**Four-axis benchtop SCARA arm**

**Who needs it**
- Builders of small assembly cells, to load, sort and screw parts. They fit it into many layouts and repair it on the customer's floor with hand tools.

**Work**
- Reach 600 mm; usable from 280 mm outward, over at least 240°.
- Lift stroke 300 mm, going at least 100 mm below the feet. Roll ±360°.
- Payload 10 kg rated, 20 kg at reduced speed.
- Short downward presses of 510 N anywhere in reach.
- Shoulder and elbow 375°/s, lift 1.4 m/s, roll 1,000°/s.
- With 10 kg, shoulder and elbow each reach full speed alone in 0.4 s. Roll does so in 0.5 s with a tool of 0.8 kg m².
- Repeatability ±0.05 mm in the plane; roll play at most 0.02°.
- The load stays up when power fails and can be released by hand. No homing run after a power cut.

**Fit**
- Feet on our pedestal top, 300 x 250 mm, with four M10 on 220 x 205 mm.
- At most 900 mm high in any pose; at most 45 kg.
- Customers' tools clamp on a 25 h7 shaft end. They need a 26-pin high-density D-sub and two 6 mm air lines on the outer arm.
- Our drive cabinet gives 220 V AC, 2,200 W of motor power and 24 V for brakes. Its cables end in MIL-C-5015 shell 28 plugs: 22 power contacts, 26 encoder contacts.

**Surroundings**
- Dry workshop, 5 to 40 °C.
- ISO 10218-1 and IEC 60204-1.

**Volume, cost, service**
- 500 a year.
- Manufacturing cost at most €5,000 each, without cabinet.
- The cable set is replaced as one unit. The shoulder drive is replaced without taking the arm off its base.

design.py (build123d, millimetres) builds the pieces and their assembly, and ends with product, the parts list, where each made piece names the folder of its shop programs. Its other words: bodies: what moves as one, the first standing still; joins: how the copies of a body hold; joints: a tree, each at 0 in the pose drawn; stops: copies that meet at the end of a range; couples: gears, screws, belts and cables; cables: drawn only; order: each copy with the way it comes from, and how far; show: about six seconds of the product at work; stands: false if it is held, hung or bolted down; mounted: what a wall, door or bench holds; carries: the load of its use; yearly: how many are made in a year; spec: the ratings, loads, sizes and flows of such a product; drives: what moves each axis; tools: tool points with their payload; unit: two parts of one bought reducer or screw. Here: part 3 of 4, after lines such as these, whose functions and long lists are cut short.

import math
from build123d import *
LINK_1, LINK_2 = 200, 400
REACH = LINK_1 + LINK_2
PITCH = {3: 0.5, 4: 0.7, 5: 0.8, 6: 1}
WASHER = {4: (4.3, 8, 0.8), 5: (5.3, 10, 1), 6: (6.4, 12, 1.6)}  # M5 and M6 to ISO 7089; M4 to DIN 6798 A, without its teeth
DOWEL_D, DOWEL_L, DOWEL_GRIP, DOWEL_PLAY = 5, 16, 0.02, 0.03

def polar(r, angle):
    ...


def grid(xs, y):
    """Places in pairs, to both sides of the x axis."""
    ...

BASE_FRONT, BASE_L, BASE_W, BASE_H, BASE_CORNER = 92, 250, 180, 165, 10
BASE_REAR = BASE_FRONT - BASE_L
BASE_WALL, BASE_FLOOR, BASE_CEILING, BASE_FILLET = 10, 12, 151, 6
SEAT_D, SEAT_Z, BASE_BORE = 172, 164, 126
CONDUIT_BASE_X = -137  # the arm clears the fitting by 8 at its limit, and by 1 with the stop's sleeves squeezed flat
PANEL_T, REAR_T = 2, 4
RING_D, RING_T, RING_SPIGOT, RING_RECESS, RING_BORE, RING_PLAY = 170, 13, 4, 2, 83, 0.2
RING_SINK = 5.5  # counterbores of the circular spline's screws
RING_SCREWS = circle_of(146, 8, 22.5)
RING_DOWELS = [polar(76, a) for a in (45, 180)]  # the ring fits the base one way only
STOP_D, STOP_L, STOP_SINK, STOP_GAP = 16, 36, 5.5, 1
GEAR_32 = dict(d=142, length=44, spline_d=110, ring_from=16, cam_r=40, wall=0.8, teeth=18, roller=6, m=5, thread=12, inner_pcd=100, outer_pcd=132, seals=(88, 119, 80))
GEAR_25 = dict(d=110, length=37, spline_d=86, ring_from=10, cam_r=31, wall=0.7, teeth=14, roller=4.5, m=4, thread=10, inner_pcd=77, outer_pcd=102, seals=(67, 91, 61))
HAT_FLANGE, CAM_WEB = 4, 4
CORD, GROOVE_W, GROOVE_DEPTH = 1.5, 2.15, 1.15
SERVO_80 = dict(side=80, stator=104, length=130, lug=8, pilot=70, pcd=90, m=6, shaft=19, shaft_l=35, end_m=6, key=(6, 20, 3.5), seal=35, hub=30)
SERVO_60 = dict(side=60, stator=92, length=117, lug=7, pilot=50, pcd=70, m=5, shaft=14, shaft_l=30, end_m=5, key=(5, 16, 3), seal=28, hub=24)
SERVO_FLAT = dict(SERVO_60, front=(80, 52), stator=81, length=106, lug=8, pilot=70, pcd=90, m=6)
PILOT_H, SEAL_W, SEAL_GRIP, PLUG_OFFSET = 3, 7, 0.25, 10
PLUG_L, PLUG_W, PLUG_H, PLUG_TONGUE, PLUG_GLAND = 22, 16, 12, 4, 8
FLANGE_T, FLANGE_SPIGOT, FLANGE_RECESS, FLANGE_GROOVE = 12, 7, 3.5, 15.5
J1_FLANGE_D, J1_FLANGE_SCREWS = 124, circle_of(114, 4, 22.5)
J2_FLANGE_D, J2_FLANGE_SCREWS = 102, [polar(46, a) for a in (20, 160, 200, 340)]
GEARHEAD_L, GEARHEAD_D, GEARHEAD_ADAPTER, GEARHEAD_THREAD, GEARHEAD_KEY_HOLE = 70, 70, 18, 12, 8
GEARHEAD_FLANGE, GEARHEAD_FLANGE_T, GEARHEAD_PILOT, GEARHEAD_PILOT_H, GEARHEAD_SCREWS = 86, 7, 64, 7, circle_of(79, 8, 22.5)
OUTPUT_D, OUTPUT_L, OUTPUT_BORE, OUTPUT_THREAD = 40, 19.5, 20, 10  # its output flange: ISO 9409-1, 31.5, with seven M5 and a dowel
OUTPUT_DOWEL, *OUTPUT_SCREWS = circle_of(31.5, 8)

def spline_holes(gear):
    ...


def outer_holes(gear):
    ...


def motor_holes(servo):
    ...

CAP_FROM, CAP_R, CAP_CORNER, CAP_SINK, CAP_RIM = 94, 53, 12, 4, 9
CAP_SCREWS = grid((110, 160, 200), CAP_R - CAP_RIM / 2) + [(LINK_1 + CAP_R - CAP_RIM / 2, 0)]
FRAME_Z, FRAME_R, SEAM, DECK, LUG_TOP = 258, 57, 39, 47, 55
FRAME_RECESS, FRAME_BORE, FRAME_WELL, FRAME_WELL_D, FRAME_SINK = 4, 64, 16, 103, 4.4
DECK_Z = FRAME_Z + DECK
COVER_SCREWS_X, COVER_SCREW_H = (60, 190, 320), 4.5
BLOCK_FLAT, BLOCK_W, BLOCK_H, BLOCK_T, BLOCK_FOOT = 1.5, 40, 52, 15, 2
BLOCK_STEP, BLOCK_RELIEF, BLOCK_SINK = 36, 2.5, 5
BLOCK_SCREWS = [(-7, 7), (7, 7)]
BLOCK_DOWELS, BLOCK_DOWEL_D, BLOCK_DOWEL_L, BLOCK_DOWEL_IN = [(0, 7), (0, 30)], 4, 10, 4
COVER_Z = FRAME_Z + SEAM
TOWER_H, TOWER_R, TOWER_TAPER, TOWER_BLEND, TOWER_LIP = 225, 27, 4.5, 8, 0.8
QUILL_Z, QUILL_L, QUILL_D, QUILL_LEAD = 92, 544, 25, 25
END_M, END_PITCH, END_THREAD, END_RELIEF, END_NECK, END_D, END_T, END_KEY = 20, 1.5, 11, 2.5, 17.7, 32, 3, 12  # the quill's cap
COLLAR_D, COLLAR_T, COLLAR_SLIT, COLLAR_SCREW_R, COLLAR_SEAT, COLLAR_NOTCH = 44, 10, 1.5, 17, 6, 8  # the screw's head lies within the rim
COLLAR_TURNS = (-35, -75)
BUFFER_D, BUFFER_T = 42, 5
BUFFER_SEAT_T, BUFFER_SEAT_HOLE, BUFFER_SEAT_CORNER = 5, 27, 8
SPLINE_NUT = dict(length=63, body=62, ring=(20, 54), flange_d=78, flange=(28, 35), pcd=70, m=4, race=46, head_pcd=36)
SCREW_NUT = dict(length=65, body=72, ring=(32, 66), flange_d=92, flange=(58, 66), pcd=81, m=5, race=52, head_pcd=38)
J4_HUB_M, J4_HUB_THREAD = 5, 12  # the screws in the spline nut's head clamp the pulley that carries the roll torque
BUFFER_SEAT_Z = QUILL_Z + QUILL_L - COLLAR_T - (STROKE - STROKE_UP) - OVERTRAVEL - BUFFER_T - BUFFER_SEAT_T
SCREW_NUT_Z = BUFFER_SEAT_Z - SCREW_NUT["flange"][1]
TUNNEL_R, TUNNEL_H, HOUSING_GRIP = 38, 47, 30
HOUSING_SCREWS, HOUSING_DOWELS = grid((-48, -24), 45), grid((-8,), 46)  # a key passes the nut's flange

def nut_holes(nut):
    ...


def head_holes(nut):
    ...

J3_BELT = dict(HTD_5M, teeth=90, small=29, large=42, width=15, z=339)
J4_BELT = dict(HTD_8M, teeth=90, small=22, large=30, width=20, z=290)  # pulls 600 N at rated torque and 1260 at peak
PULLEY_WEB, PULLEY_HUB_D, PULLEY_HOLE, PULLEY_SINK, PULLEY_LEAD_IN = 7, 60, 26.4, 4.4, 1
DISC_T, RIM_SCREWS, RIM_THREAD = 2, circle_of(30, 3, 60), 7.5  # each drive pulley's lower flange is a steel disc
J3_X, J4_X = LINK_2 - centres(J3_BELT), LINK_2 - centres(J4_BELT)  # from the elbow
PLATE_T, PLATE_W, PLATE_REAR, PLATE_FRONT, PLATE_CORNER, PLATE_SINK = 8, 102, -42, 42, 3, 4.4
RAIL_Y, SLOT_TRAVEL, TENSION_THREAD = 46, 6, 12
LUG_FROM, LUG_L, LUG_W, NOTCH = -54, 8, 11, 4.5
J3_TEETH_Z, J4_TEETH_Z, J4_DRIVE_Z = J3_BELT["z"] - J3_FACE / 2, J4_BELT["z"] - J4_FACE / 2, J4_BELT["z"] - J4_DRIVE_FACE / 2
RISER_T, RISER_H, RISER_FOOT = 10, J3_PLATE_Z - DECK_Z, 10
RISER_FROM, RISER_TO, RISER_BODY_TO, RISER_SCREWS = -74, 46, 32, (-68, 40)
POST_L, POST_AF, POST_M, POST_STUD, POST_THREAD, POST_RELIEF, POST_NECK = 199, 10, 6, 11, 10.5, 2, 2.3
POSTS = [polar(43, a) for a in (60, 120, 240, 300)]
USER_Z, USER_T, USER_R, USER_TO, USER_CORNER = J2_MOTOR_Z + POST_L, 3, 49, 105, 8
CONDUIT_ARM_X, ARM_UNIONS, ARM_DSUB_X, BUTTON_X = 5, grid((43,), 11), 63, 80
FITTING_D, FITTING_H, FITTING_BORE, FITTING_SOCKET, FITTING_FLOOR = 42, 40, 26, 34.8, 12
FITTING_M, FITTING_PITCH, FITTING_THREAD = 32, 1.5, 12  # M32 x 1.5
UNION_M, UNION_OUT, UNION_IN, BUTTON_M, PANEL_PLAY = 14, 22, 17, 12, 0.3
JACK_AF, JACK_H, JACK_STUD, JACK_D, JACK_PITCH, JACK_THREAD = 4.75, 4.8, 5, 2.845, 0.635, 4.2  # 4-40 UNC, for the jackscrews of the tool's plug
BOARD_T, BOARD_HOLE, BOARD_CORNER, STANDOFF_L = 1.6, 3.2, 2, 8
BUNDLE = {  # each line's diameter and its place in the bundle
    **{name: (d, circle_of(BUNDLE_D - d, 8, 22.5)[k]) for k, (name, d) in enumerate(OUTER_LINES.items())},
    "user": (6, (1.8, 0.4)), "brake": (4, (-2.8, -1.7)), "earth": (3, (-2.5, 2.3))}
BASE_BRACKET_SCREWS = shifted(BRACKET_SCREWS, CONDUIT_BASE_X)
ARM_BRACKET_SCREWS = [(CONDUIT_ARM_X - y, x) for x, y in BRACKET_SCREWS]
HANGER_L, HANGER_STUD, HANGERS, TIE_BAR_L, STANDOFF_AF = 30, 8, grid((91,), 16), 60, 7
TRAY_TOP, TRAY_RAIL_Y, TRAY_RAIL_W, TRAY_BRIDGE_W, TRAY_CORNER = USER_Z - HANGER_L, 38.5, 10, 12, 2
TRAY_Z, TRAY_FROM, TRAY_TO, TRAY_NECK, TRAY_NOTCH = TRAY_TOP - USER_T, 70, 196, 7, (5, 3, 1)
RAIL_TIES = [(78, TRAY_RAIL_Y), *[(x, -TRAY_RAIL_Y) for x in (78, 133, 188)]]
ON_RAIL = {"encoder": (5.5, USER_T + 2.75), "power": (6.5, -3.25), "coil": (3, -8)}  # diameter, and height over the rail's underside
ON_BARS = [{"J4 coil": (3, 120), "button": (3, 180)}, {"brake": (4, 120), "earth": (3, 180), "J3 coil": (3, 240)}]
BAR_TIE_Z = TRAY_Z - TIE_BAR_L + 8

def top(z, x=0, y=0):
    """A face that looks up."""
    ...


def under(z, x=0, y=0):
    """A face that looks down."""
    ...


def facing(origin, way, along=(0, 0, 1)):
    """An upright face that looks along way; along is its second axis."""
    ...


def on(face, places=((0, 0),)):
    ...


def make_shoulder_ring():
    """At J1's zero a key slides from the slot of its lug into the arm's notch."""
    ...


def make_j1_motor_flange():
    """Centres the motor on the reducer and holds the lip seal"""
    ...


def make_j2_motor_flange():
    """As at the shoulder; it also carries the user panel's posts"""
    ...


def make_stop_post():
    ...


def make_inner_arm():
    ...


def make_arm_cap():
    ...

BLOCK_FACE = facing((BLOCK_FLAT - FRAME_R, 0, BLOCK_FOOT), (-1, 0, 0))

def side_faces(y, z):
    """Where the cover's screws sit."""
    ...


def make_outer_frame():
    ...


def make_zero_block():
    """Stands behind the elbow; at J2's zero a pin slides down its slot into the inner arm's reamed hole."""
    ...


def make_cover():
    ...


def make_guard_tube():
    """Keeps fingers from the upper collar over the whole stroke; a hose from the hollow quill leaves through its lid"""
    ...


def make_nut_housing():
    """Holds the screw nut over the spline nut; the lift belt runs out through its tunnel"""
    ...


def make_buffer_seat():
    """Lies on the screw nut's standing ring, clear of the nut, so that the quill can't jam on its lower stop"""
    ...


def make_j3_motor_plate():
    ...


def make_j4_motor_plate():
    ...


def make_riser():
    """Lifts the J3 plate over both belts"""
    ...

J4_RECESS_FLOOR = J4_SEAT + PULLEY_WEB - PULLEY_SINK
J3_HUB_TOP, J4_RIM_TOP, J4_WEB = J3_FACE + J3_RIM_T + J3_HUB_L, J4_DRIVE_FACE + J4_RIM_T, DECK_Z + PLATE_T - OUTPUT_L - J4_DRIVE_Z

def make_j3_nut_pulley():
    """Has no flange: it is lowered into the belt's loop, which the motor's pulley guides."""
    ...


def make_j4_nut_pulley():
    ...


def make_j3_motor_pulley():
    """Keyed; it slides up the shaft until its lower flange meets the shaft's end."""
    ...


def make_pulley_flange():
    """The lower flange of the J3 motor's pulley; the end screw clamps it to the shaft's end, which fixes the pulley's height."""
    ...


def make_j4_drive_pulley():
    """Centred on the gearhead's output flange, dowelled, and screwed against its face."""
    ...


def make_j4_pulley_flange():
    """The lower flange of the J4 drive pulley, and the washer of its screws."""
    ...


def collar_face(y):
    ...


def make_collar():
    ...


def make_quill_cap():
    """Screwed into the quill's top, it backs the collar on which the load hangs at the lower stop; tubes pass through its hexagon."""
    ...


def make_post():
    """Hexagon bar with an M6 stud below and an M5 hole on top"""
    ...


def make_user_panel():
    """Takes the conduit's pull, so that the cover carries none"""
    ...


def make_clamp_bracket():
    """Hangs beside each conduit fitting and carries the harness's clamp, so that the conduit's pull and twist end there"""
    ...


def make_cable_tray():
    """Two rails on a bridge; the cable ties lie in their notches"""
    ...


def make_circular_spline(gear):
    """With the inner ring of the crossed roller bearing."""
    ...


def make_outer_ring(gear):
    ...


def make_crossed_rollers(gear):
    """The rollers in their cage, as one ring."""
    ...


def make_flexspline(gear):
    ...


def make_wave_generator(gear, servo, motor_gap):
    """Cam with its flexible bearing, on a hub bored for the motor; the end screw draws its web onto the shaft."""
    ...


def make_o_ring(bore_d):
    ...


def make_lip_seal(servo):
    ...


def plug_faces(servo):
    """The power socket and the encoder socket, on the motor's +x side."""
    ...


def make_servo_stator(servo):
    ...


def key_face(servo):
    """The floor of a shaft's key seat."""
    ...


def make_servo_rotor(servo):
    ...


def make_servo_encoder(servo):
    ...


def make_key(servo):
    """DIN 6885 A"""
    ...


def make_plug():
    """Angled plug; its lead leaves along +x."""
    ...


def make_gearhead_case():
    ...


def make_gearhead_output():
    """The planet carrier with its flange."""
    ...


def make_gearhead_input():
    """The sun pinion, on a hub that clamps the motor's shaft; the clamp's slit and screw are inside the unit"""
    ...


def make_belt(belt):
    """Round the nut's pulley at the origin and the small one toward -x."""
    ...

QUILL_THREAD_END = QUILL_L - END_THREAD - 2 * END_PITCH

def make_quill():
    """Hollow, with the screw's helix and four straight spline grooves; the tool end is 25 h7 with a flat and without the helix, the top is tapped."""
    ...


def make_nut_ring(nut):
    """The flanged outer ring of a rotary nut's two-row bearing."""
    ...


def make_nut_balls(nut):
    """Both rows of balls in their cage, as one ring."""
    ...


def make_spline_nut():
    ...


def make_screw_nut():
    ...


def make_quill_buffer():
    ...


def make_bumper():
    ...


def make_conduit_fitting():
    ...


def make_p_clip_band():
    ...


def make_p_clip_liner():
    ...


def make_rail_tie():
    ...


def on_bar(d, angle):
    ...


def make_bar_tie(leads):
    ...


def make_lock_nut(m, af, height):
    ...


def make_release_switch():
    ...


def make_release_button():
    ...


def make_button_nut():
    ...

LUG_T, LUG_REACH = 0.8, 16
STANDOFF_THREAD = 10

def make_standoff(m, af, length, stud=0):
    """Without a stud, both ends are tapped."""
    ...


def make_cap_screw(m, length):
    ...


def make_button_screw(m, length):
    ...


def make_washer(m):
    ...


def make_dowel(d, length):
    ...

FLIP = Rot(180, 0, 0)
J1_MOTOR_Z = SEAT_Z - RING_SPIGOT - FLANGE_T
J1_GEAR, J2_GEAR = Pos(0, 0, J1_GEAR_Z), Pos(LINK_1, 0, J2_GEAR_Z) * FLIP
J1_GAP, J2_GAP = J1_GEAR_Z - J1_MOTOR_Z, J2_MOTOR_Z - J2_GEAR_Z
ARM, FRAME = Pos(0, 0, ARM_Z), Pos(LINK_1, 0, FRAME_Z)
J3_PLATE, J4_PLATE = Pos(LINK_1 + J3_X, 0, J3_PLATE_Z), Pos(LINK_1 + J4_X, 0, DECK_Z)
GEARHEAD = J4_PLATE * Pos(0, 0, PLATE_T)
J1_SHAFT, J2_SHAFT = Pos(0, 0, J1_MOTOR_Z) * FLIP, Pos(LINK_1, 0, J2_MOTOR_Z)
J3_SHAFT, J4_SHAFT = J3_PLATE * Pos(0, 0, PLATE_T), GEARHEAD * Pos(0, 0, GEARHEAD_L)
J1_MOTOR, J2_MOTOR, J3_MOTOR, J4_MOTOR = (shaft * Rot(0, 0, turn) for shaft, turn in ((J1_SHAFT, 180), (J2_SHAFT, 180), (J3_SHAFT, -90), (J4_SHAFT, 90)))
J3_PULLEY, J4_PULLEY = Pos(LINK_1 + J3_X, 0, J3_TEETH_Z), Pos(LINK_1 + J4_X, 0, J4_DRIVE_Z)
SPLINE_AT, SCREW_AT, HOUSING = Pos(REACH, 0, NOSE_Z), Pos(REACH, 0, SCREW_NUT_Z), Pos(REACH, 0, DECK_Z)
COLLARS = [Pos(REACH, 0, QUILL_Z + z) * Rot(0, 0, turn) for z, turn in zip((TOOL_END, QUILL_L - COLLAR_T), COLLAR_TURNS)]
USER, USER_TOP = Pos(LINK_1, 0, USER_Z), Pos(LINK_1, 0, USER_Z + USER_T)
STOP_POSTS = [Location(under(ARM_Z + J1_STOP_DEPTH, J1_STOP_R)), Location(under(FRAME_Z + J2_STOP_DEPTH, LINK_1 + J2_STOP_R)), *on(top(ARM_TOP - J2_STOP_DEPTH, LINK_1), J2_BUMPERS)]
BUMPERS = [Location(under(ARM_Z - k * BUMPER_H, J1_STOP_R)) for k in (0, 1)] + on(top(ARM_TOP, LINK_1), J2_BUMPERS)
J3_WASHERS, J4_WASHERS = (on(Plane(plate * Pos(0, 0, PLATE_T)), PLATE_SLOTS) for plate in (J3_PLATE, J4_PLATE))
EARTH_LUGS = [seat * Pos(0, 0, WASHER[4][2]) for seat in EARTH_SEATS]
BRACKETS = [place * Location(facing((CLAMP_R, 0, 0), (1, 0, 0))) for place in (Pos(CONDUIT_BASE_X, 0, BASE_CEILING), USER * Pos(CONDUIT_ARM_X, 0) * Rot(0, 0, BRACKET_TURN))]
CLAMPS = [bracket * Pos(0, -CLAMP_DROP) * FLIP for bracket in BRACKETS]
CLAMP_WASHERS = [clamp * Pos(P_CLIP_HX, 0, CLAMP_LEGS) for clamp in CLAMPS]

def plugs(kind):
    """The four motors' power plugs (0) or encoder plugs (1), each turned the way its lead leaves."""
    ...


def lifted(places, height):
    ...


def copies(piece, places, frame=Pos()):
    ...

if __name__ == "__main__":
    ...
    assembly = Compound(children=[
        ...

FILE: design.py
        *copies(make_cap_screw(4, 6), lifted(EARTH_LUGS, LUG_T)),  # Earth screw
        *copies(make_conduit_fitting(), [Pos(CONDUIT_BASE_X, 0, BASE_H), USER_TOP * Pos(CONDUIT_ARM_X, 0)]),  # Conduit fitting
        USER * Pos(CONDUIT_ARM_X, 0, -6) * make_lock_nut(FITTING_M, 38, 6),  # Fitting nut-1
        *copies(make_clamp_bracket(), BRACKETS),  # Clamp bracket
        *copies(make_button_screw(4, 20), on(top(BASE_H), BASE_BRACKET_SCREWS)),  # Base bracket screw
        *copies(make_button_screw(4, 10), on(Plane(USER_TOP), ARM_BRACKET_SCREWS + HANGERS)),  # Hanger screw
        *copies(make_p_clip_band(), CLAMPS),  # Harness clamp
        *copies(make_p_clip_liner(), CLAMPS),  # Clamp liner
        *copies(make_washer(5), CLAMP_WASHERS),  # Clamp washer
        *copies(make_button_screw(5, 12), lifted(CLAMP_WASHERS, WASHER[5][2])),  # Clamp screw

        Pos(0, 0, SEAT_Z) * make_shoulder_ring(),  # Shoulder ring-1
        *copies(make_cap_screw(6, 25), on(under(BASE_CEILING), RING_SCREWS)),  # Ring screw
        J1_GEAR * make_circular_spline(GEAR_32),  # J1 circular spline-1
        J1_GEAR * make_crossed_rollers(GEAR_32),  # J1 crossed rollers-1
        J1_GEAR * make_outer_ring(GEAR_32),  # J1 outer ring-1
        J1_GEAR * make_flexspline(GEAR_32),  # J1 flexspline-1
        J1_GEAR * make_wave_generator(GEAR_32, SERVO_80, J1_GAP),  # J1 wave generator-1
        J1_GEAR * Pos(0, 0, GROOVE_DEPTH / 2) * make_o_ring(GEAR_32["seals"][0]),  # J1 spline O-ring-1
        J1_GEAR * Pos(0, 0, GEAR_32["length"] - GROOVE_DEPTH / 2) * make_o_ring(GEAR_32["seals"][1]),  # J1 hat O-ring-1
        *copies(make_cap_screw(5, 20), on(under(SEAT_Z - RING_SPIGOT + RING_SINK), spline_holes(GEAR_32))),  # J1 spline screw
        *copies(make_cap_screw(5, 40), on(under(GEAR_32["ring_from"]), outer_holes(GEAR_32)), J1_GEAR),  # J1 output screw
        Pos(0, 0, J1_MOTOR_Z) * make_j1_motor_flange(),  # J1 motor flange-1
        Pos(0, 0, J1_MOTOR_Z + FLANGE_T - SEAL_W) * make_lip_seal(SERVO_80),  # J1 lip seal-1
        Pos(0, 0, J1_MOTOR_Z + FLANGE_GROOVE) * make_o_ring(GEAR_32["seals"][2]),  # J1 flange O-ring-1
        *copies(make_cap_screw(5, 20), [place * FLIP for place in on(top(J1_MOTOR_Z), J1_FLANGE_SCREWS)] + on(Plane(J2_SHAFT), J2_FLANGE_SCREWS)),  # Flange screw
        J1_MOTOR * make_servo_stator(SERVO_80),  # J1 motor-1
        J1_MOTOR * make_servo_encoder(SERVO_80),  # J1 encoder-1
        J1_SHAFT * make_servo_rotor(SERVO_80),  # J1 rotor-1
        J1_SHAFT * Location(key_face(SERVO_80)) * make_key(SERVO_80),  # J1 key-1
        *copies(make_cap_screw(6, 18), on(top(SERVO_80["lug"]), motor_holes(SERVO_80)), J1_MOTOR),  # J1 motor screw
        J1_SHAFT * Location(under(-SERVO_80["shaft_l"] - CAM_WEB)) * make_washer(6),  # J1 end washer-1
        J1_SHAFT * Location(under(-SERVO_80["shaft_l"] - CAM_WEB - WASHER[6][2])) * make_cap_screw(6, 16),  # J1 end screw-1

        ARM * make_inner_arm(),  # Inner arm-1
        ARM * Pos(0, 0, CAP_SINK - PANEL_T) * make_arm_cap(),  # Arm cap-1
        *copies(make_button_screw(3, 8), on(under(CAP_SINK - PANEL_T), CAP_SCREWS), ARM),  # Cap screw
        *copies(make_stop_post(), STOP_POSTS),  # Stop post
        *copies(make_cap_screw(5, 40), lifted(STOP_POSTS, STOP_L - STOP_SINK)),  # Stop post screw
        *copies(make_bumper(), BUMPERS),  # Bumper

        J2_GEAR * make_circular_spline(GEAR_25),  # J2 circular spline-1
        J2_GEAR * make_crossed_rollers(GEAR_25),  # J2 crossed rollers-1
        J2_GEAR * make_outer_ring(GEAR_25),  # J2 outer ring-1
        J2_GEAR * make_flexspline(GEAR_25),  # J2 flexspline-1
        J2_GEAR * make_wave_generator(GEAR_25, SERVO_60, J2_GAP),  # J2 wave generator-1
        J2_GEAR * Pos(0, 0, GROOVE_DEPTH / 2) * make_o_ring(GEAR_25["seals"][0]),  # J2 spline O-ring-1
        J2_GEAR * Pos(0, 0, GEAR_25["length"] - GROOVE_DEPTH / 2) * make_o_ring(GEAR_25["seals"][1]),  # J2 hat O-ring-1
        *copies(make_cap_screw(4, 16), on(top(FRAME_WELL - FRAME_SINK), spline_holes(GEAR_25)), FRAME),  # J2 spline screw
        *copies(make_cap_screw(4, 35), on(under(GEAR_25["ring_from"]), outer_holes(GEAR_25)), J2_GEAR),  # J2 output screw
        J2_SHAFT * FLIP * make_j2_motor_flange(),  # J2 motor flange-1
        J2_SHAFT * FLIP * Pos(0, 0, FLANGE_T - SEAL_W) * make_lip_seal(SERVO_60),  # J2 lip seal-1
        J2_SHAFT * Pos(0, 0, -FLANGE_GROOVE) * make_o_ring(GEAR_25["seals"][2]),  # J2 flange O-ring-1
        J2_SHAFT * Location(under(-SERVO_60["shaft_l"] - CAM_WEB)) * make_washer(5),  # J2 end washer-1
        J2_SHAFT * Location(under(-SERVO_60["shaft_l"] - CAM_WEB - WASHER[5][2])) * make_cap_screw(5, 16),  # J2 end screw-1
        J2_MOTOR * make_servo_stator(SERVO_60),  # Arm motor-1
        J2_MOTOR * make_servo_encoder(SERVO_60),  # Arm encoder-1
        J2_SHAFT * make_servo_rotor(SERVO_60),  # Arm rotor-1
        *copies(make_key(SERVO_60), [shaft * Location(key_face(SERVO_60)) for shaft in (J2_SHAFT, J3_SHAFT, J4_SHAFT)]),  # Key
        *copies(make_cap_screw(5, 14), on(top(SERVO_60["lug"]), motor_holes(SERVO_60)), J2_MOTOR),  # Motor screw
        *copies(make_plug(), plugs(0)),  # Power plug
        *copies(make_plug(), plugs(1)),  # Encoder plug
        *copies(make_cap_screw(3, 20), lifted([plug for pair in zip(plugs(0), plugs(1)) for plug in pair], PLUG_H)),  # Plug screw

        FRAME * make_outer_frame(),  # Outer frame-1
        FRAME * Location(BLOCK_FACE) * make_zero_block(),  # Zero block-1
        *copies(make_cap_screw(4, 16), on(BLOCK_FACE.offset(BLOCK_T - BLOCK_SINK), BLOCK_SCREWS), FRAME),  # Block screw
        *copies(make_dowel(BLOCK_DOWEL_D, BLOCK_DOWEL_L), on(BLOCK_FACE.offset(-BLOCK_DOWEL_IN), BLOCK_DOWELS), FRAME),  # Block dowel
        Pos(LINK_1, 0, COVER_Z) * make_cover(),  # Cover-1
        Pos(REACH, 0, COVER_Z + TOWER_H) * make_guard_tube(),  # Guard tube-1
        *copies(make_button_screw(3, 8), [Location(face) for face in side_faces(FRAME_R - 0.04, SEAM + COVER_SCREW_H)], FRAME),  # Cover screw

        J4_PLATE * make_j4_motor_plate(),  # J4 motor plate-1
        GEARHEAD * make_gearhead_case(),  # Gearhead-1
        GEARHEAD * make_gearhead_output(),  # Gearhead output-1
        GEARHEAD * make_gearhead_input(),  # Gearhead input-1
        *copies(make_cap_screw(4, 10), on(under(PLATE_SINK), GEARHEAD_SCREWS), J4_PLATE),  # Gearhead screw
        J4_MOTOR * make_servo_stator(SERVO_FLAT),  # J4 motor-1
        J4_MOTOR * make_servo_encoder(SERVO_FLAT),  # J4 encoder-1
        J4_SHAFT * make_servo_rotor(SERVO_FLAT),  # J4 rotor-1
        *copies(make_cap_screw(6, 18), on(top(SERVO_FLAT["lug"]), motor_holes(SERVO_FLAT)), J4_MOTOR),  # J4 motor screw
        J4_PULLEY * make_j4_drive_pulley(),  # J4 drive pulley-1
        J4_PULLEY * Pos(0, 0, -DISC_T) * make_j4_pulley_flange(),  # J4 pulley flange-1
        *copies(make_cap_screw(5, 25), on(under(-DISC_T), OUTPUT_SCREWS), J4_PULLEY),  # J4 pulley screw
        Pos(REACH, 0, J4_BELT["z"]) * make_belt(J4_BELT),  # J4 belt-1
        Pos(REACH, 0, J4_TEETH_Z) * make_j4_nut_pulley(),  # J4 nut pulley-1
        *copies(make_riser(), on(top(DECK_Z, LINK_1 + J3_X), grid((0,), RAIL_Y))),  # Riser
        *copies(make_cap_screw(5, 20), on(top(DECK_Z + RISER_FOOT, LINK_1 + J3_X), grid(RISER_SCREWS, RAIL_Y))),  # Riser screw
        J3_PLATE * make_j3_motor_plate(),  # J3 motor plate-1
        *copies(make_washer(5), J3_WASHERS + J4_WASHERS),  # Plate washer
        *copies(make_cap_screw(5, 18), lifted(J3_WASHERS + J4_WASHERS, WASHER[5][2])),  # Plate screw
        *copies(make_cap_screw(4, 20), [plate * Location(facing((LUG_FROM, y, PLATE_T / 2), (-1, 0, 0))) for plate in (J3_PLATE, J4_PLATE) for y in (RAIL_Y, -RAIL_Y)]),  # Tension screw
        J3_MOTOR * make_servo_stator(SERVO_FLAT),  # J3 motor-1
        J3_MOTOR * make_servo_encoder(SERVO_FLAT),  # J3 encoder-1
        J3_SHAFT * make_servo_rotor(SERVO_FLAT),  # J3 rotor-1
        *copies(make_cap_screw(6, 16), on(top(SERVO_FLAT["lug"]), motor_holes(SERVO_FLAT)), J3_MOTOR),  # J3 motor screw
        J3_PULLEY * make_j3_motor_pulley(),  # J3 motor pulley-1

        J3_PULLEY * Pos(0, 0, -DISC_T) * make_pulley_flange(),  # Pulley flange-1
        *copies(make_button_screw(3, 8), on(under(-DISC_T), RIM_SCREWS), J3_PULLEY),  # Pulley flange screw
        J3_PULLEY * Location(under(-DISC_T)) * make_cap_screw(5, 12),  # J3 end screw-1
        Pos(REACH, 0, J3_BELT["z"]) * make_belt(J3_BELT),  # J3 belt-1
        Pos(REACH, 0, J3_TEETH_Z) * make_j3_nut_pulley(),  # J3 nut pulley-1

        SPLINE_AT * make_nut_ring(SPLINE_NUT),  # Spline nut ring-1
        SPLINE_AT * make_nut_balls(SPLINE_NUT),  # Spline nut balls-1
        SPLINE_AT * make_spline_nut(),  # Spline nut-1
        *copies(make_cap_screw(4, 14), on(top(SPLINE_NUT["flange"][1]), nut_holes(SPLINE_NUT)), SPLINE_AT),  # Spline nut screw
        HOUSING * make_nut_housing(),  # Nut housing-1
        *copies(make_dowel(DOWEL_D, DOWEL_L), lifted(on(Plane(HOUSING), HOUSING_DOWELS) + on(top(SEAT_Z), RING_DOWELS) + on(Plane(J4_PULLEY).offset(J4_WEB), [OUTPUT_DOWEL]), -DOWEL_L / 2)),  # Dowel
        *copies(make_cap_screw(5, 40), on(top(HOUSING_GRIP), HOUSING_SCREWS), HOUSING),  # Housing screw
        SCREW_AT * make_nut_ring(SCREW_NUT),  # Screw nut ring-1
        SCREW_AT * make_nut_balls(SCREW_NUT),  # Screw nut balls-1
        SCREW_AT * make_screw_nut(),  # Screw nut-1
        Pos(REACH, 0, BUFFER_SEAT_Z) * make_buffer_seat(),  # Buffer seat-1
        *copies(make_cap_screw(5, 20), on(top(BUFFER_SEAT_Z + BUFFER_SEAT_T, REACH), nut_holes(SCREW_NUT))),  # Screw nut screw
        *copies(make_cap_screw(4, 10), on(under(SCREW_NUT_Z - PULLEY_WEB + PULLEY_SINK, REACH), head_holes(SCREW_NUT))),  # Pulley screw
        *copies(make_cap_screw(J4_HUB_M, 12), on(top(J4_TEETH_Z + J4_RECESS_FLOOR, REACH), head_holes(SPLINE_NUT))),  # J4 hub screw
        *copies(make_quill_buffer(), [SPLINE_AT * Pos(0, 0, -BUFFER_T), Pos(REACH, 0, BUFFER_SEAT_Z + BUFFER_SEAT_T)]),  # Quill buffer
        Pos(REACH, 0, QUILL_Z) * make_quill(),  # Quill-1
        Pos(REACH, 0, QUILL_Z + QUILL_L) * make_quill_cap(),  # Quill cap-1
        *copies(make_collar(), COLLARS),  # Collar
        *copies(make_button_screw(4, 16), [collar * Location(collar_face(-COLLAR_SEAT)) for collar in COLLARS]),  # Collar screw

        *copies(make_post(), on(Plane(J2_SHAFT), POSTS)),  # Post
        USER * make_user_panel(),  # User panel-1
        *copies(make_button_screw(5, 12), on(Plane(USER_TOP), POSTS)),  # Post screw
        USER_TOP * Pos(BUTTON_X, 0) * make_release_switch(),  # Release switch-1
        USER_TOP * Pos(BUTTON_X, 0) * make_release_button(),  # Release button-1
        USER * Pos(BUTTON_X, 0, 2) * make_button_nut(),  # Button nut-1
        *copies(make_standoff(4, STANDOFF_AF, HANGER_L, HANGER_STUD), on(top(TRAY_TOP, LINK_1), HANGERS)),  # Tray hanger
        Pos(LINK_1, 0, TRAY_Z) * make_cable_tray(),  # Cable tray-1
        *copies(make_standoff(4, STANDOFF_AF, TIE_BAR_L), on(top(TRAY_Z - TIE_BAR_L, LINK_1), HANGERS)),  # Tie bar
        *copies(make_rail_tie(), [Location(facing((LINK_1 + x, y, TRAY_Z), (1, 0, 0))) for x, y in RAIL_TIES]),  # Rail tie
        Pos(LINK_1, 0, BAR_TIE_Z) * Pos(*HANGERS[0]) * make_bar_tie(ON_BARS[0]),  # Left bar tie-1
        Pos(LINK_1, 0, BAR_TIE_Z) * Pos(*HANGERS[1]) * make_bar_tie(ON_BARS[1]),  # Right bar tie-1
    ])


# ================================================================ the product
def named(name, first, last=None):
    """Copies 1 to first, or first to last."""
    return [f"{name}-{k}" for k in (range(1, first + 1) if last is None else range(first, last + 1))]


def threads(m, places, z0, z1, male=False, pitch=None):
    return [{"male": male, "d": m, "pitch": pitch or PITCH[m], "from": [x, y, z0], "to": [x, y, z1]} for x, y in places]


def made(folder, material, finish, **more):
    return {"folder": folder, "material": material, "finish": finish, **more}


def bought(name, material, finish, grams, **more):
    return {"bought": name, "material": material, "finish": finish, "grams": grams, **more}


def reducer(axis, gear, name, grams):
    return {
        f"{axis} circular spline": bought(name, "alloy steel", "blackened steel", grams[0], threads=threads(gear["m"], spline_holes(gear), 0, gear["thread"])),
        f"{axis} crossed rollers": bought(name, "bearing steel", "bright steel", grams[1]),
        f"{axis} outer ring": bought(name, "bearing steel", "blackened steel", grams[2]),
        f"{axis} flexspline": bought(name, "alloy steel", "grey steel", grams[3]),
        f"{axis} wave generator": bought(name, "alloy steel", "bright steel", grams[4]),
        **{f"{axis} {place} O-ring": {"bought": f"ORING {d}x{CORD}", "material": "rubber NBR"} for place, d in zip(("spline", "hat", "flange"), gear["seals"])}}


def motor(prefix, servo, name, grams):
    def plug_thread(face):
        return [{"male": False, "d": 3, "pitch": PITCH[3], "from": list(face.offset(-PLUG_TONGUE).origin), "to": list(face.offset(-PLUG_TONGUE - 5).origin)}]

    power, feedback = plug_faces(servo)
    return {
        f"{prefix} motor": bought(name, "aluminium and electrical steel", "black paint", grams[0], threads=plug_thread(power)),
        f"{prefix} rotor": bought(name, "steel", "bright steel", grams[1], threads=threads(servo["end_m"], CENTRE, -servo["shaft_l"], 14 - servo["shaft_l"])),
        f"{prefix} encoder": bought(name, "PA6-GF30", "dark grey plastic", grams[2], threads=plug_thread(feedback))}


CENTRE = [(0, 0)]
ALLOY, STRONG_ALLOY, STAINLESS, TOUGH_STEEL = "aluminium 6061-T6", "aluminium 7075-T6", "stainless steel 304", "alloy steel 42CrMo4"
SPLINE_UNIT = "rotary ball screw and ball spline 25 x 25, C5, high-speed screw nut (DmN 100000), hollow, 544 long, one end tapped M20 x 1.5"
GEARHEAD_UNIT = "precision planetary gearbox, size 64, flange output, clamping input hub, two stages, 15 to 1, 40 N m, 110 N m tilt, 1 arcmin"
BUTTON_UNIT = "panel push button 12 mm, momentary, flush, 2 A"
USER_UNIT = "D-sub panel socket, shell A, high density, 26 pins, with a keyed latching plug at its back"
CLAMP_UNIT = "P-clip 22 mm, band 12 wide, rubber-lined steel, M5"
BRAKED_MOTOR = "flat AC servo motor 80 mm with 24 V 7 W holding brake of 1.3 N m, 400 W 220 V, 1.27 N m, 3000 rpm (5000 at most), 17-bit absolute encoder"
SCREWS = {
    "Socket screw": "M3x6", "Board screw": "M3x6", "Clip screw": "M4x6", "Earth screw": "M4x6", "Ring screw": "M6x25",
    "J1 spline screw": "M5x20", "J1 output screw": "M5x40", "Flange screw": "M5x20", "J1 motor screw": "M6x18", "J1 end screw": "M6x16",
    "Stop post screw": "M5x40", "J2 spline screw": "M4x16", "J2 output screw": "M4x35", "J2 end screw": "M5x16",
    "Motor screw": "M5x14", "J3 motor screw": "M6x16", "J4 motor screw": "M6x18", "Plug screw": "M3x20", "Block screw": "M4x16", "Gearhead screw": "M4x10",
    "Riser screw": "M5x20", "Plate screw": "M5x18", "Tension screw": "M4x20", "J3 end screw": "M5x12", "J4 pulley screw": "M5x25",
    "Spline nut screw": "M4x14", "Housing screw": "M5x40", "Screw nut screw": "M5x20", "Pulley screw": "M4x10", "J4 hub screw": "M5x12"}
BUTTON_SCREWS = {
    "Panel screw": "M4x10", "Hatch screw": "M3x6", "Battery hatch screw": "M3x8", "Cap screw": "M3x8", "Cover screw": "M3x8", "Pulley flange screw": "M3x8", "Post screw": "M5x12",
    "Base bracket screw": "M4x20", "Hanger screw": "M4x10", "Clamp screw": "M5x12"}

PIECES = {
    "Base": made("base", ALLOY, "#9899a3 paint", threads=threads(FITTING_M, [(CONDUIT_BASE_X, 0)], BASE_H, BASE_CEILING, pitch=FITTING_PITCH)),
    "Front panel": made("front_panel", STAINLESS, "stainless steel"),
    "Rear panel": made("rear_panel", STAINLESS, "stainless steel"),
    "Battery hatch": made("battery_hatch", STAINLESS, "stainless steel"),
    "Floor hatch": made("floor_hatch", STAINLESS, "stainless steel"),
    "Shoulder ring": made("shoulder_ring", ALLOY, "aluminium"),
    "J1 motor flange": made("j1_motor_flange", ALLOY, "aluminium"),
    "J2 motor flange": made("j2_motor_flange", ALLOY, "aluminium", threads=threads(POST_M, POSTS, 0, FLANGE_T)),
    "Stop post": made("stop_post", TOUGH_STEEL, "blackened steel"),
    "Inner arm": made("inner_arm", ALLOY, "aluminium"),
    "Arm cap": made("arm_cap", STAINLESS, "stainless steel"),
    "Outer frame": made("outer_frame", ALLOY, "aluminium"),
    "Zero block": made("zero_block", ALLOY, "aluminium"),
    "Cover": made("cover", "ABS V0", "#f4f4f5 plastic"),
    "Guard tube": made("guard_tube", "ABS V0", "#f4f4f5 plastic"),
    "Nut housing": made("nut_housing", ALLOY, "aluminium"),
    "Buffer seat": made("buffer_seat", ALLOY, "aluminium"),
    "J3 motor plate": made("j3_motor_plate", ALLOY, "aluminium"),
    "J4 motor plate": made("j4_motor_plate", ALLOY, "aluminium"),
    "Riser": made("riser", ALLOY, "aluminium"),
    "J3 motor pulley": made("j3_motor_pulley", STRONG_ALLOY, "aluminium"),
    "Pulley flange": made("pulley_flange", STAINLESS, "stainless steel"),
    "J3 nut pulley": made("j3_nut_pulley", STRONG_ALLOY, "aluminium"),
    "J4 drive pulley": made("j4_drive_pulley", STRONG_ALLOY, "aluminium"),
    "J4 pulley flange": made("j4_pulley_flange", STAINLESS, "stainless steel"),
    "J4 nut pulley": made("j4_nut_pulley", STRONG_ALLOY, "aluminium"),
    "Collar": made("collar", ALLOY, "aluminium"),
    "Quill cap": made("quill_cap", "steel C45", "zinc steel", threads=threads(END_M, CENTRE, -END_RELIEF, -END_THREAD, True, END_PITCH)),
    "Post": made("post", ALLOY, "aluminium", threads=threads(POST_M, CENTRE, -POST_RELIEF, -POST_STUD, male=True)),
    "User panel": made("user_panel", STAINLESS, "stainless steel"),
    "Clamp bracket": made("clamp_bracket", ALLOY, "aluminium"),
    "Cable tray": made("cable_tray", STAINLESS, "stainless steel"),
    "Battery board": made("battery_board", "FR4", "green plastic"),
    "Brake board": made("brake_board", "FR4", "green plastic"),
    **reducer("J1", GEAR_32, "strain wave reducer, hat unit 32 with crossed roller bearing, 50 to 1, 76 N m", (1050, 120, 1050, 330, 420)),
    **reducer("J2", GEAR_25, "strain wave reducer, hat unit 25 with crossed roller bearing, 80 to 1, 63 N m", (470, 50, 470, 160, 190)),
    **motor("J1", SERVO_80, "AC servo motor 80 mm, 1000 W 220 V, 3.3 N m, 3000 rpm (4500 at most), 17-bit absolute encoder", (2200, 650, 150)),
    **motor("Arm", SERVO_60, "AC servo motor 60 mm, 400 W 220 V, 1.27 N m, 3000 rpm (5000 at most), 17-bit absolute encoder", (930, 280, 90)),
    **motor("J3", SERVO_FLAT, BRAKED_MOTOR, (1600, 260, 90)),
    **motor("J4", SERVO_FLAT, BRAKED_MOTOR, (1600, 260, 90)),
    "Gearhead": bought(GEARHEAD_UNIT, "steel", "grey steel", 1170,
                       threads=threads(4, GEARHEAD_SCREWS, 0, GEARHEAD_FLANGE_T) + threads(SERVO_FLAT["m"], motor_holes(SERVO_FLAT), GEARHEAD_L, GEARHEAD_L - GEARHEAD_THREAD)),
    "Gearhead output": bought(GEARHEAD_UNIT, "steel", "bright steel", 430, threads=threads(5, OUTPUT_SCREWS, -OUTPUT_L, OUTPUT_THREAD - OUTPUT_L)),
    "Gearhead input": bought(GEARHEAD_UNIT, "steel", "bright steel", 100),
    "Quill": bought(SPLINE_UNIT, "hardened shaft steel", "steel", 945, threads=threads(END_M, CENTRE, QUILL_L, QUILL_THREAD_END, pitch=END_PITCH)),
    "Spline nut": bought(SPLINE_UNIT, "bearing steel", "#3a312b paint", 480, threads=threads(J4_HUB_M, head_holes(SPLINE_NUT), SPLINE_NUT["length"], SPLINE_NUT["length"] - J4_HUB_THREAD)),
    "Spline nut ring": bought(SPLINE_UNIT, "bearing steel", "steel", 360),
    "Spline nut balls": bought(SPLINE_UNIT, "bearing steel", "bright steel", 25),
    "Screw nut": bought(SPLINE_UNIT, "bearing steel", "steel", 720, threads=threads(4, head_holes(SCREW_NUT), 0, 10)),
    "Screw nut ring": bought(SPLINE_UNIT, "bearing steel", "steel", 590),
    "Screw nut balls": bought(SPLINE_UNIT, "bearing steel", "bright steel", 28),
    "J3 belt": bought("timing belt HTD 5M, high torque, 15 wide, endless, 450 long, 90 teeth", "rubber", "black rubber", 23, flexible=True),
    "J4 belt": bought("timing belt HTD 8M, high torque, aramid cord, 20 wide, endless, 720 long, 90 teeth, 1400 N working pull", "rubber", "black rubber", 75, flexible=True),
    "J1 lip seal": bought("rotary shaft seal 19 x 35 x 7, type A, nbr", "rubber NBR", "black rubber", 7),
    "J2 lip seal": bought("rotary shaft seal 14 x 28 x 7, type A, nbr", "rubber NBR", "black rubber", 5),
    "J1 key": bought("parallel key DIN6885 A 6 x 6 x 20, steel C45", "steel C45", "steel", 5.3),
    "Key": bought("parallel key DIN6885 A 5 x 5 x 16, steel C45", "steel C45", "steel", 2.9),
    "Bumper": bought("urethane sleeve 15.5 x 26 x 6, 95 Shore A", "TPU", "black rubber", 2.5),
    "Quill buffer": bought("urethane damper washer 26 x 42 x 5, 90 Shore A, self-adhesive", "TPU", "black rubber", 5),
    "Power plug": bought("angled servo power plug, 4 pins and 2 for a brake, 250 V 10 A", "PA6-GF30 V0", "black plastic", 9),
    "Encoder plug": bought("angled servo encoder plug, 7 pins", "PA6-GF30 V0", "black plastic", 8),
    "Power socket": bought("flange socket MIL-C-5015 shell 28, insert 28-11, 22 pins (4 of size 12, 18 of size 16), 500 V 13 A", "aluminium", "dark grey paint", 75),
    "Encoder socket": bought("flange socket MIL-C-5015 shell 28, 26 pins, 200 V 5 A", "aluminium", "dark grey paint", 75),
    "User socket": bought(USER_UNIT, "steel", "nickel", 12),
    "User plug": bought(USER_UNIT, "PA6-GF30 V0", "black plastic", 4),
    "Jack post": bought("D-sub female screw lock 4-40 UNC, M3 x 5 stud, 4.75 across flats", "brass", "nickel", 0.9,
                        threads=threads(3, CENTRE, 0, -JACK_STUD, True) + threads(JACK_D, CENTRE, JACK_H, JACK_H - JACK_THREAD, pitch=JACK_PITCH)),
    "Air union": bought("push-in bulkhead union M14 x 1, 6 mm tube, 10 bar", "brass", "black plastic", 22, threads=threads(UNION_M, CENTRE, 0, 2 - UNION_IN, True, 1)),
    "Union nut": bought("lock nut M14 x 1, 17 across flats", "brass", "nickel", 3, threads=threads(UNION_M, CENTRE, 0, 4, pitch=1)),
    "Conduit fitting": bought("swivel fitting M32 x 1.5 for corrugated conduit 34.5", "PA6", "black plastic", 30, threads=threads(FITTING_M, CENTRE, 0, -FITTING_THREAD, True, FITTING_PITCH)),
    "Harness clamp": bought(CLAMP_UNIT, "zinc steel", "zinc steel", 8.2, flexible=True),
    "Clamp liner": bought(CLAMP_UNIT, "rubber", "black rubber", 2.3, flexible=True),
    **{name: bought("cable tie 3.6 x 140, nylon, 180 N", "pa66", "natural white nylon", 0.7, flexible=True) for name in ("Rail tie", "Left bar tie", "Right bar tie")},
    "Fitting nut": bought("lock nut M32 x 1.5, 38 across flats", "brass", "nickel", 22, threads=threads(FITTING_M, CENTRE, 0, 6, pitch=FITTING_PITCH)),
    "Release switch": bought(BUTTON_UNIT, STAINLESS, "stainless steel", 5, threads=threads(BUTTON_M, CENTRE, 0, -12, True, 0.75)),
    "Release button": bought(BUTTON_UNIT, STAINLESS, "stainless steel", 0.8),
    "Button nut": bought(BUTTON_UNIT, "nickel brass", "nickel", 1.1, threads=threads(BUTTON_M, CENTRE, -2, -5, pitch=0.75)),
    "Cell": bought("lithium primary cell ER14505, 3.6 V 2.7 Ah, with lead and plug", "steel", "#5a3f9a plastic", 19),
    "Cell clip": bought("nylon P-clip 14 mm, 12 wide, M4", "PA6", "black plastic", 1.2, flexible=True),
    "Earth washer": bought("serrated lock washer DIN6798 A, M4", "spring steel", "zinc steel", 0.2),
    "Earth lug": bought("crimp ring terminal M4, 2.5 mm2", "copper", "tin", 0.8),
    "Board standoff": bought("male-female hexagon standoff M3 x 8 + 4, 5.5 across flats, brass", "brass", "brass", 1.8, threads=threads(3, CENTRE, -0.75, -REAR_T, True) + threads(3, CENTRE, STANDOFF_L, 2)),
    "Tray hanger": bought("male-female hexagon standoff M4 x 30 + 8, 7 across flats, brass", "brass", "brass", 10.8,
                          threads=threads(4, CENTRE, -1.05, -HANGER_STUD, True) + threads(4, CENTRE, HANGER_L, HANGER_L - STANDOFF_THREAD)),
    "Tie bar": bought("hexagon standoff M4 x 60, female-female, 7 across flats, brass", "brass", "brass", 20,
                      threads=threads(4, CENTRE, 0, STANDOFF_THREAD) + threads(4, CENTRE, TIE_BAR_L, TIE_BAR_L - STANDOFF_THREAD)),
    "Dowel": {"bought": f"ISO2338 {DOWEL_D}x{DOWEL_L}"},
    "Block dowel": {"bought": f"ISO2338 {BLOCK_DOWEL_D}x{BLOCK_DOWEL_L}"},
    "Collar screw": {"bought": "ISO7380 M4x16", "finish": "blackened steel"},
    "J1 end washer": {"bought": "ISO7089 M6"},
    "J2 end washer": {"bought": "ISO7089 M5"},
    "Plate washer": {"bought": "ISO7089 M5"},
    "Clamp washer": {"bought": "ISO7089 M5"},
    **{name: {"bought": f"ISO4762 {size}", "finish": "blackened steel"} for name, size in SCREWS.items()},
    **{name: {"bought": f"ISO7380 {size}", "finish": "stainless steel"} for name, size in BUTTON_SCREWS.items()},
}

TIES = {**dict.fromkeys(named("Rail tie", len(RAIL_TIES)), "Cable tray-1"), "Left bar tie-1": "Tie bar-1", "Right bar tie-1": "Tie bar-2"}  # and what each is tied to
BODIES = {
    "base": ["Base-1"],
    "J1 rotor": ["J1 rotor-1", "J1 key-1", "J1 wave generator-1", "J1 end washer-1", "J1 end screw-1"],
    "inner arm": [
        "Inner arm-1", "Arm cap-1", *named("Cap screw", 7), "Stop post-1", "Stop post screw-1", *named("Stop post", 3, 4), *named("Stop post screw", 3, 4), *named("Bumper", 4),
        "J1 outer ring-1", "J1 flexspline-1", "J1 hat O-ring-1", *named("J1 output screw", 12),
        "J2 outer ring-1", "J2 flexspline-1", "J2 hat O-ring-1", *named("J2 output screw", 12)],
    "outer arm": [
        "Outer frame-1", "Stop post-2", "Stop post screw-2", "Zero block-1", *named("Block screw", 2), *named("Block dowel", 2), "Cover-1", "Guard tube-1", *named("Cover screw", 6),
        "J2 circular spline-1", "J2 crossed rollers-1", "J2 spline O-ring-1", *named("J2 spline screw", 16), "J2 motor flange-1", "J2 flange O-ring-1", "J2 lip seal-1", *named("Flange screw", 5, 8),
        "Arm motor-1", "Arm encoder-1", *named("Motor screw", 4), "J3 motor-1", "J3 encoder-1", *named("J3 motor screw", 4), "J4 motor-1", "J4 encoder-1", *named("J4 motor screw", 4),
        *named("Power plug", 2, 4), *named("Encoder plug", 2, 4), *named("Plug screw", 3, 8),
        "J4 motor plate-1", "Gearhead-1", *named("Gearhead screw", 8), "J4 belt-1", "J3 belt-1", *named("Riser", 2), *named("Riser screw", 4), "J3 motor plate-1",
        *named("Plate washer", 8), *named("Plate screw", 8), *named("Tension screw", 4),
        "Spline nut ring-1", "Spline nut balls-1", *named("Spline nut screw", 6), "Nut housing-1", *named("Dowel", 2), *named("Housing screw", 4),
        "Screw nut ring-1", "Screw nut balls-1", *named("Screw nut screw", 6), "Buffer seat-1", "Quill buffer-2",
        *named("Post", 4), "User panel-1", *named("Post screw", 4), "Release switch-1", "Button nut-1", "Conduit fitting-2", "Fitting nut-1",
        "Clamp bracket-2", "Harness clamp-2", "Clamp liner-2", "Clamp washer-2", "Clamp screw-2", *named("Hanger screw", 4), *named("Tray hanger", 2), "Cable tray-1", *named("Tie bar", 2), *TIES,
        *named("Air union", 3, 4), *named("Union nut", 3, 4), "User socket-2", "User plug-2", *named("Jack post", 3, 4),
        "Brake board-1", *named("Board standoff", 5, 8), *named("Board screw", 5, 8), "Earth washer-2", "Earth lug-2", "Earth screw-2"],
    "J2 rotor": ["Arm rotor-1", "Key-1", "J2 wave generator-1", "J2 end washer-1", "J2 end screw-1"],
    "J3 rotor": ["J3 rotor-1", "Key-2", "J3 motor pulley-1", "Pulley flange-1", *named("Pulley flange screw", 3), "J3 end screw-1"],
    "screw nut": ["Screw nut-1", "J3 nut pulley-1", *named("Pulley screw", 6)],
    "J4 rotor": ["J4 rotor-1", "Key-3", "Gearhead input-1"],
    "J4 pulley": ["Gearhead output-1", "Dowel-5", "J4 drive pulley-1", "J4 pulley flange-1", *named("J4 pulley screw", 7)],
    "spline nut": ["Spline nut-1", "J4 nut pulley-1", *named("J4 hub screw", 6), "Quill buffer-1"],
    "quill": ["Quill-1", "Quill cap-1", *named("Collar", 2), *named("Collar screw", 2)],
    "release button": ["Release button-1"],
}

ABOVE, BELOW, AHEAD, BEHIND, LEFT, RIGHT = [0, 0, 1], [0, 0, -1], [1, 0, 0], [-1, 0, 0], [0, 1, 0], [0, -1, 0]


def hinge(name, parent, child, x, z, limit=None):
    return {"name": name, "type": "hinge", "on": parent, "moves": child, "at": [x, 0, z], "axis": ABOVE, **({"range": [-limit, limit]} if limit else {})}


def put(pieces, way=None, travel=40):
    return {"put": [pieces] if isinstance(pieces, str) else pieces, **({"from": way, "travel": travel} if way else {})}


def group(name, *steps):
    return {"group": name, "steps": list(steps)}


def outward(angle):
    return [*polar(1, angle), 0]


def key_in(name, way):
    """Along the shaft from its end, then sideways into the seat."""
    return {"put": [name], "path": [[4, 0, 0], [30 * v for v in way]]}


def servo_unit(prefix):
    return put([f"{prefix} {part}-1" for part in ("motor", "rotor", "encoder")])


def plug_in(k, way):
    return put([f"Power plug-{k}", f"Encoder plug-{k}"], way, 8), put(named("Plug screw", 2 * k - 1, 2 * k), way, 22)


def earth(k, way):
    return [put(f"Earth {part}-{k}", way) for part in ("washer", "lug", "screw")]


def stop_posts(first, last, way):
    return put(named("Stop post", first, last), way, 45), put(named("Stop post screw", first, last), way, 50)


def clamp_on(k, way):
    """The clip is sprung open round the bundle; its screw draws it shut."""
    return put([f"Harness clamp-{k}", f"Clamp liner-{k}"], way, 30), put(f"Clamp washer-{k}", way, 30), put(f"Clamp screw-{k}", way, 30)


def gear_unit(axis, way):
    """A reducer without its wave generator; way is where its circular spline looks."""
    return group(f"{axis} reducer", put([f"{axis} {part}-1" for part in ("circular spline", "crossed rollers", "outer ring", "flexspline")]),
                 put(f"{axis} spline O-ring-1", way, 10), put(f"{axis} hat O-ring-1", [-v for v in way], 10))


# The endless belts are looped slack over their motors' pulleys and the O-rings stretched into their grooves
# The quill is run through its stroke before the screws of the nut housing and the screw nut are tightened.
# The harness is made and tested on the bench, from the rear panel's sockets through both fittings to its plugs, and is changed as a whole:
# its arm end passes the cover's window, its lines go in by the slots in base and user panel, and then fittings and clamps are screwed fast and the ties drawn. The order has no step for cables
ORDER = [
    gear_unit("J1", BELOW),
    gear_unit("J2", ABOVE),
    group("J1 flange", put("J1 motor flange-1"), put("J1 lip seal-1", ABOVE, 15), {"put": ["J1 flange O-ring-1"], "in_place": "opened"}),
    group("J1 drive", servo_unit("J1"), put("@J1 flange", ABOVE), put(named("J1 motor screw", 4), BELOW, 150), key_in("J1 key-1", ABOVE),
          put("J1 wave generator-1", ABOVE), put("J1 end washer-1", ABOVE), put("J1 end screw-1", ABOVE)),
    group("inner arm", put("Inner arm-1"), put("Arm cap-1", BELOW), put(named("Cap screw", 7), BELOW),
          put("@J2 reducer", ABOVE), put(named("J2 output screw", 12), ABOVE, 50), *stop_posts(3, 4, ABOVE), put(named("Bumper", 3, 4), ABOVE),
          put("@J1 reducer", BELOW), put(named("J1 output screw", 12), BELOW, 60), *stop_posts(1, 1, BELOW), put("Bumper-1", BELOW), put("Bumper-2", BELOW),
          put("Shoulder ring-1", BELOW), put(named("J1 spline screw", 16), BELOW), put("@J1 drive", BELOW, 50), put(named("Flange screw", 4), BELOW, 160)),
    group("cell 1", put("Cell clip-1"), put("Cell-1", RIGHT, 40)),
    group("cell 2", put("Cell clip-2"), put("Cell-2", RIGHT, 40)),
    group("battery hatch", put("Battery hatch-1"), put(named("Board standoff", 4), AHEAD), put("Battery board-1", AHEAD), put(named("Board screw", 4), AHEAD),
          put("@cell 1", AHEAD), put("Clip screw-1", AHEAD), put("@cell 2", AHEAD), put("Clip screw-2", AHEAD)),
    group("rear panel", put("Rear panel-1"), put(["Power socket-1", "Encoder socket-1", "User socket-1", *named("Air union", 2)], BEHIND),
          put(named("Socket screw", 8) + named("Jack post", 2), BEHIND), put(named("Union nut", 2), AHEAD), put("User plug-1", AHEAD, 10), *earth(1, AHEAD)),
    group("spline nut", put(["Spline nut-1", "Spline nut balls-1", "Spline nut ring-1"]), put("Quill buffer-1", BELOW)),
    group("frame", put("Outer frame-1"), *stop_posts(2, 2, BELOW), put(named("Block dowel", 2), BEHIND), put("Zero block-1", BEHIND), put(named("Block screw", 2), BEHIND), put(named("Dowel", 2), ABOVE)),
    group("J2 flange", put("J2 motor flange-1"), put("J2 lip seal-1", BELOW, 15), {"put": ["J2 flange O-ring-1"], "in_place": "opened"}),
    group("J2 drive", servo_unit("Arm"), put("@J2 flange", BELOW), put(named("Motor screw", 4), ABOVE, 140), key_in("Key-1", BELOW),
          put("J2 wave generator-1", BELOW), put("J2 end washer-1", BELOW), put("J2 end screw-1", BELOW)),
    group("J4 motor", servo_unit("J4"), put("Key-3", AHEAD, 10)),
    group("J4 drive", put(["Gearhead-1", "Gearhead output-1", "Gearhead input-1"]), put("J4 motor plate-1", BELOW), put(named("Gearhead screw", 8), BELOW),
          put("Dowel-5", BELOW), put("J4 drive pulley-1", BELOW), put("J4 pulley flange-1", BELOW), put(named("J4 pulley screw", 7), BELOW),
          put("@J4 motor", ABOVE), put(named("J4 motor screw", 4), ABOVE, 140), {"put": ["J4 belt-1"], "in_place": "threaded"}),
    group("J3 pulley", put("J3 motor pulley-1"), put("Pulley flange-1", BELOW), put(named("Pulley flange screw", 3), BELOW)),
    group("J3 drive", servo_unit("J3"), put("Key-2", AHEAD, 10), put("J3 motor plate-1", BELOW, 50), put(named("J3 motor screw", 4), ABOVE, 140),
          put("@J3 pulley", BELOW), put("J3 end screw-1", BELOW), {"put": ["J3 belt-1"], "in_place": "threaded"}),
    group("quill", put(["Quill-1", "Screw nut-1", "Screw nut balls-1", "Screw nut ring-1"]), put("J3 nut pulley-1", BELOW, 270), put(named("Pulley screw", 6), BELOW),
          put("Buffer seat-1", ABOVE, 260), put("Quill buffer-2", ABOVE, 260), put("Collar-2", ABOVE, 20), put("Quill cap-1", ABOVE, 20), put("Collar screw-2", outward(COLLAR_TURNS[1] - 90))),
    group("user panel", put("User panel-1"), put(["Conduit fitting-2", "User socket-2", *named("Air union", 3, 4)], ABOVE), put(["Release switch-1", "Release button-1"], ABOVE),
          put(named("Jack post", 3, 4), ABOVE), put("Fitting nut-1", BELOW), put(named("Union nut", 3, 4), BELOW), put("Button nut-1", BELOW),
          put("Clamp bracket-2", BELOW), put(named("Hanger screw", 2), ABOVE), *clamp_on(2, RIGHT),
          put(named("Tray hanger", 2), BELOW), put(named("Hanger screw", 3, 4), ABOVE), put("Cable tray-1", BELOW), put(named("Tie bar", 2), BELOW)),
    group("cover", put("Cover-1"), put("Guard tube-1", ABOVE)),
    put("Base-1"), *earth(3, ABOVE), put("Clamp bracket-1", BELOW, 20), put(named("Base bracket screw", 2), ABOVE),
    put(named("Dowel", 3, 4), ABOVE), put("@inner arm", ABOVE, 170), put(named("Ring screw", 8), BELOW, 190),
    put("Floor hatch-1", BELOW), put(named("Hatch screw", 4), BELOW),
    put("@frame", ABOVE), put(named("J2 spline screw", 16), ABOVE, 60), put("@J2 drive", ABOVE, 70), put(named("Flange screw", 5, 8), ABOVE, 150), *plug_in(2, BEHIND),
    put("@spline nut", ABOVE, 90), put(named("Spline nut screw", 6), ABOVE, 60), put("J4 nut pulley-1", ABOVE, 50), put(named("J4 hub screw", 6), ABOVE),
    put("@J4 drive", ABOVE, 50), put(named("Tension screw", 3, 4), BEHIND, 25),
    put(named("Plate washer", 5, 8), ABOVE), put(named("Plate screw", 5, 8), ABOVE),
    put(named("Riser", 2), ABOVE), put(named("Riser screw", 4), ABOVE, 70), put("@J3 drive", ABOVE, 70),
    put("Nut housing-1", ABOVE, 60), put(named("Housing screw", 4), ABOVE, 90), put("@quill", ABOVE, 300), put(named("Screw nut screw", 6), ABOVE),
    put(named("Tension screw", 2), BEHIND, 25), put(named("Plate washer", 4), ABOVE), put(named("Plate screw", 4), ABOVE),
    put("Collar-1", BELOW, 70), put("Collar screw-1", outward(COLLAR_TURNS[0] - 90)), *plug_in(3, RIGHT), *plug_in(4, LEFT),
    put(named("Board standoff", 5, 8), ABOVE), put("Brake board-1", ABOVE), put(named("Board screw", 5, 8), ABOVE), *earth(2, ABOVE),
    put(named("Post", 4), ABOVE), put("@user panel", ABOVE), put(named("Post screw", 4), ABOVE), put("User plug-2", BELOW, 10), {"put": [*TIES], "in_place": "tied"},
    put("Conduit fitting-1", ABOVE), *clamp_on(1, BEHIND), *plug_in(1, BEHIND), put("@rear panel", BEHIND), put(named("Panel screw", 9, 16), BEHIND),
    put("@battery hatch", BEHIND), put(named("Battery hatch screw", 4), BEHIND), put("Front panel-1", AHEAD), put(named("Panel screw", 8), AHEAD),
    put("@cover", ABOVE, 350), put(named("Cover screw", 3), RIGHT), put(named("Cover screw", 4, 6), LEFT),
]


def laid(body, corners, d):
    """A cable's way from corner to corner, each bend of three diameters' radius and a little more."""
    corners = [Vector(corner) for corner in corners]
    ways = [(b - a).normalized() for a, b in zip(corners, corners[1:])]
    stations = [(corners[0], ways[0])]
    for corner, before, after in zip(corners[1:], ways, ways[1:]):
        r, half = 3.1 * d, math.radians(before.get_angle(after)) / 2
        crown = corner + (after - before).normalized() * r * (1 / math.cos(half) - 1)
        stations += [(corner - before * r * math.tan(half), before), (crown, (before + after).normalized()), (corner + after * r * math.tan(half), after)]
    return [[body, list(at), list(way)] for at, way in stations + [(corners[-1], ways[-1])]]


# The conduit's arch: body, x, z and heading in the plane of the arm. It is held at its two ends only; the crown goes with the inner arm
CONDUIT_X, CONDUIT_Z = LINK_1 + CONDUIT_ARM_X, USER_Z + USER_T
ARCH = [("base", CONDUIT_BASE_X, BASE_H + FITTING_H, 90), ("base", -184, 480, 88), ("inner arm", -12, 667, 0), ("outer arm", CONDUIT_X, CONDUIT_Z + FITTING_H, -90)]


def arch(u=0, v=0):
    """A way through the conduit, u toward the inside of the arch and v to its left."""
    return [[body, [x + polar(u, heading - 90)[0], v, z + polar(u, heading - 90)[1]], [polar(1, heading)[0], 0, polar(1, heading)[1]]] for body, x, z, heading in ARCH]


def cable(d, finish, through):
    return {"d": d, "finish": finish, "through": through}


def harness(name, finish, start, loop, drop, in_arm):
    """From the rear panel in a service loop (its upper front corner), through both clamps and the conduit, down to the height drop and on to its load."""
    (d, (u, v)), (_, y, z), (reach, _, height) = BUNDLE[name], start, loop
    foot, head = CONDUIT_BASE_X + u, CONDUIT_X - u
    in_base = [start, (reach, y, z), loop, (foot, v, height), (foot, v, BASE_H)]
    return cable(d, finish, laid("base", in_base, d) + arch(u, v) + laid("outer arm", [(head, v, CONDUIT_Z), (head, v, drop)] + in_arm, d))


def behind(socket, dy, dz):
    """A place on a round socket's back."""
    return SOCKET_X, dy - socket[0], dz + socket[1]


def lead(plug, length=0, rise=0):
    """Where a plug's lead leaves it, or a place further along."""
    return tuple((Pos(0, 0, rise) * plug * Pos(PLUG_L / 2 + PLUG_GLAND + length, 0, PLUG_H / 2)).position)


def on_rail(side, name, first, last, plug, length):
    """Along the tray's left (1) or right (-1) rail from x = first to last, and into a plug."""
    rise = IN_GLAND[name]
    return [(x, side * TRAY_RAIL_Y, TRAY_Z + ON_RAIL[name][1]) for x in (first, last)] + [lead(plug, length, rise), lead(plug, 0, rise)]


def by_bar(name, first, last):
    """Through a tie on its bar, from z = first to last."""
    (x, y), leads = next(bar for bar in zip(HANGERS, ON_BARS) if name in bar[1])
    dx, dy = on_bar(*leads[name])
    return [(LINK_1 + x + dx, y + dy, z) for z in (first, last)]


def point(place, x=0, y=0, z=0):
    return tuple((place * Pos(x, y, z)).position)


POWER, FEEDBACK = plugs(0), plugs(1)
ORANGE, GREEN, BLUE, BLACK, RED, EARTH = "orange rubber", "#2e6b3a rubber", "#2a6fd0 plastic", "black rubber", "red rubber", "#9ab82a rubber"
REAR_X = BASE_REAR - REAR_T
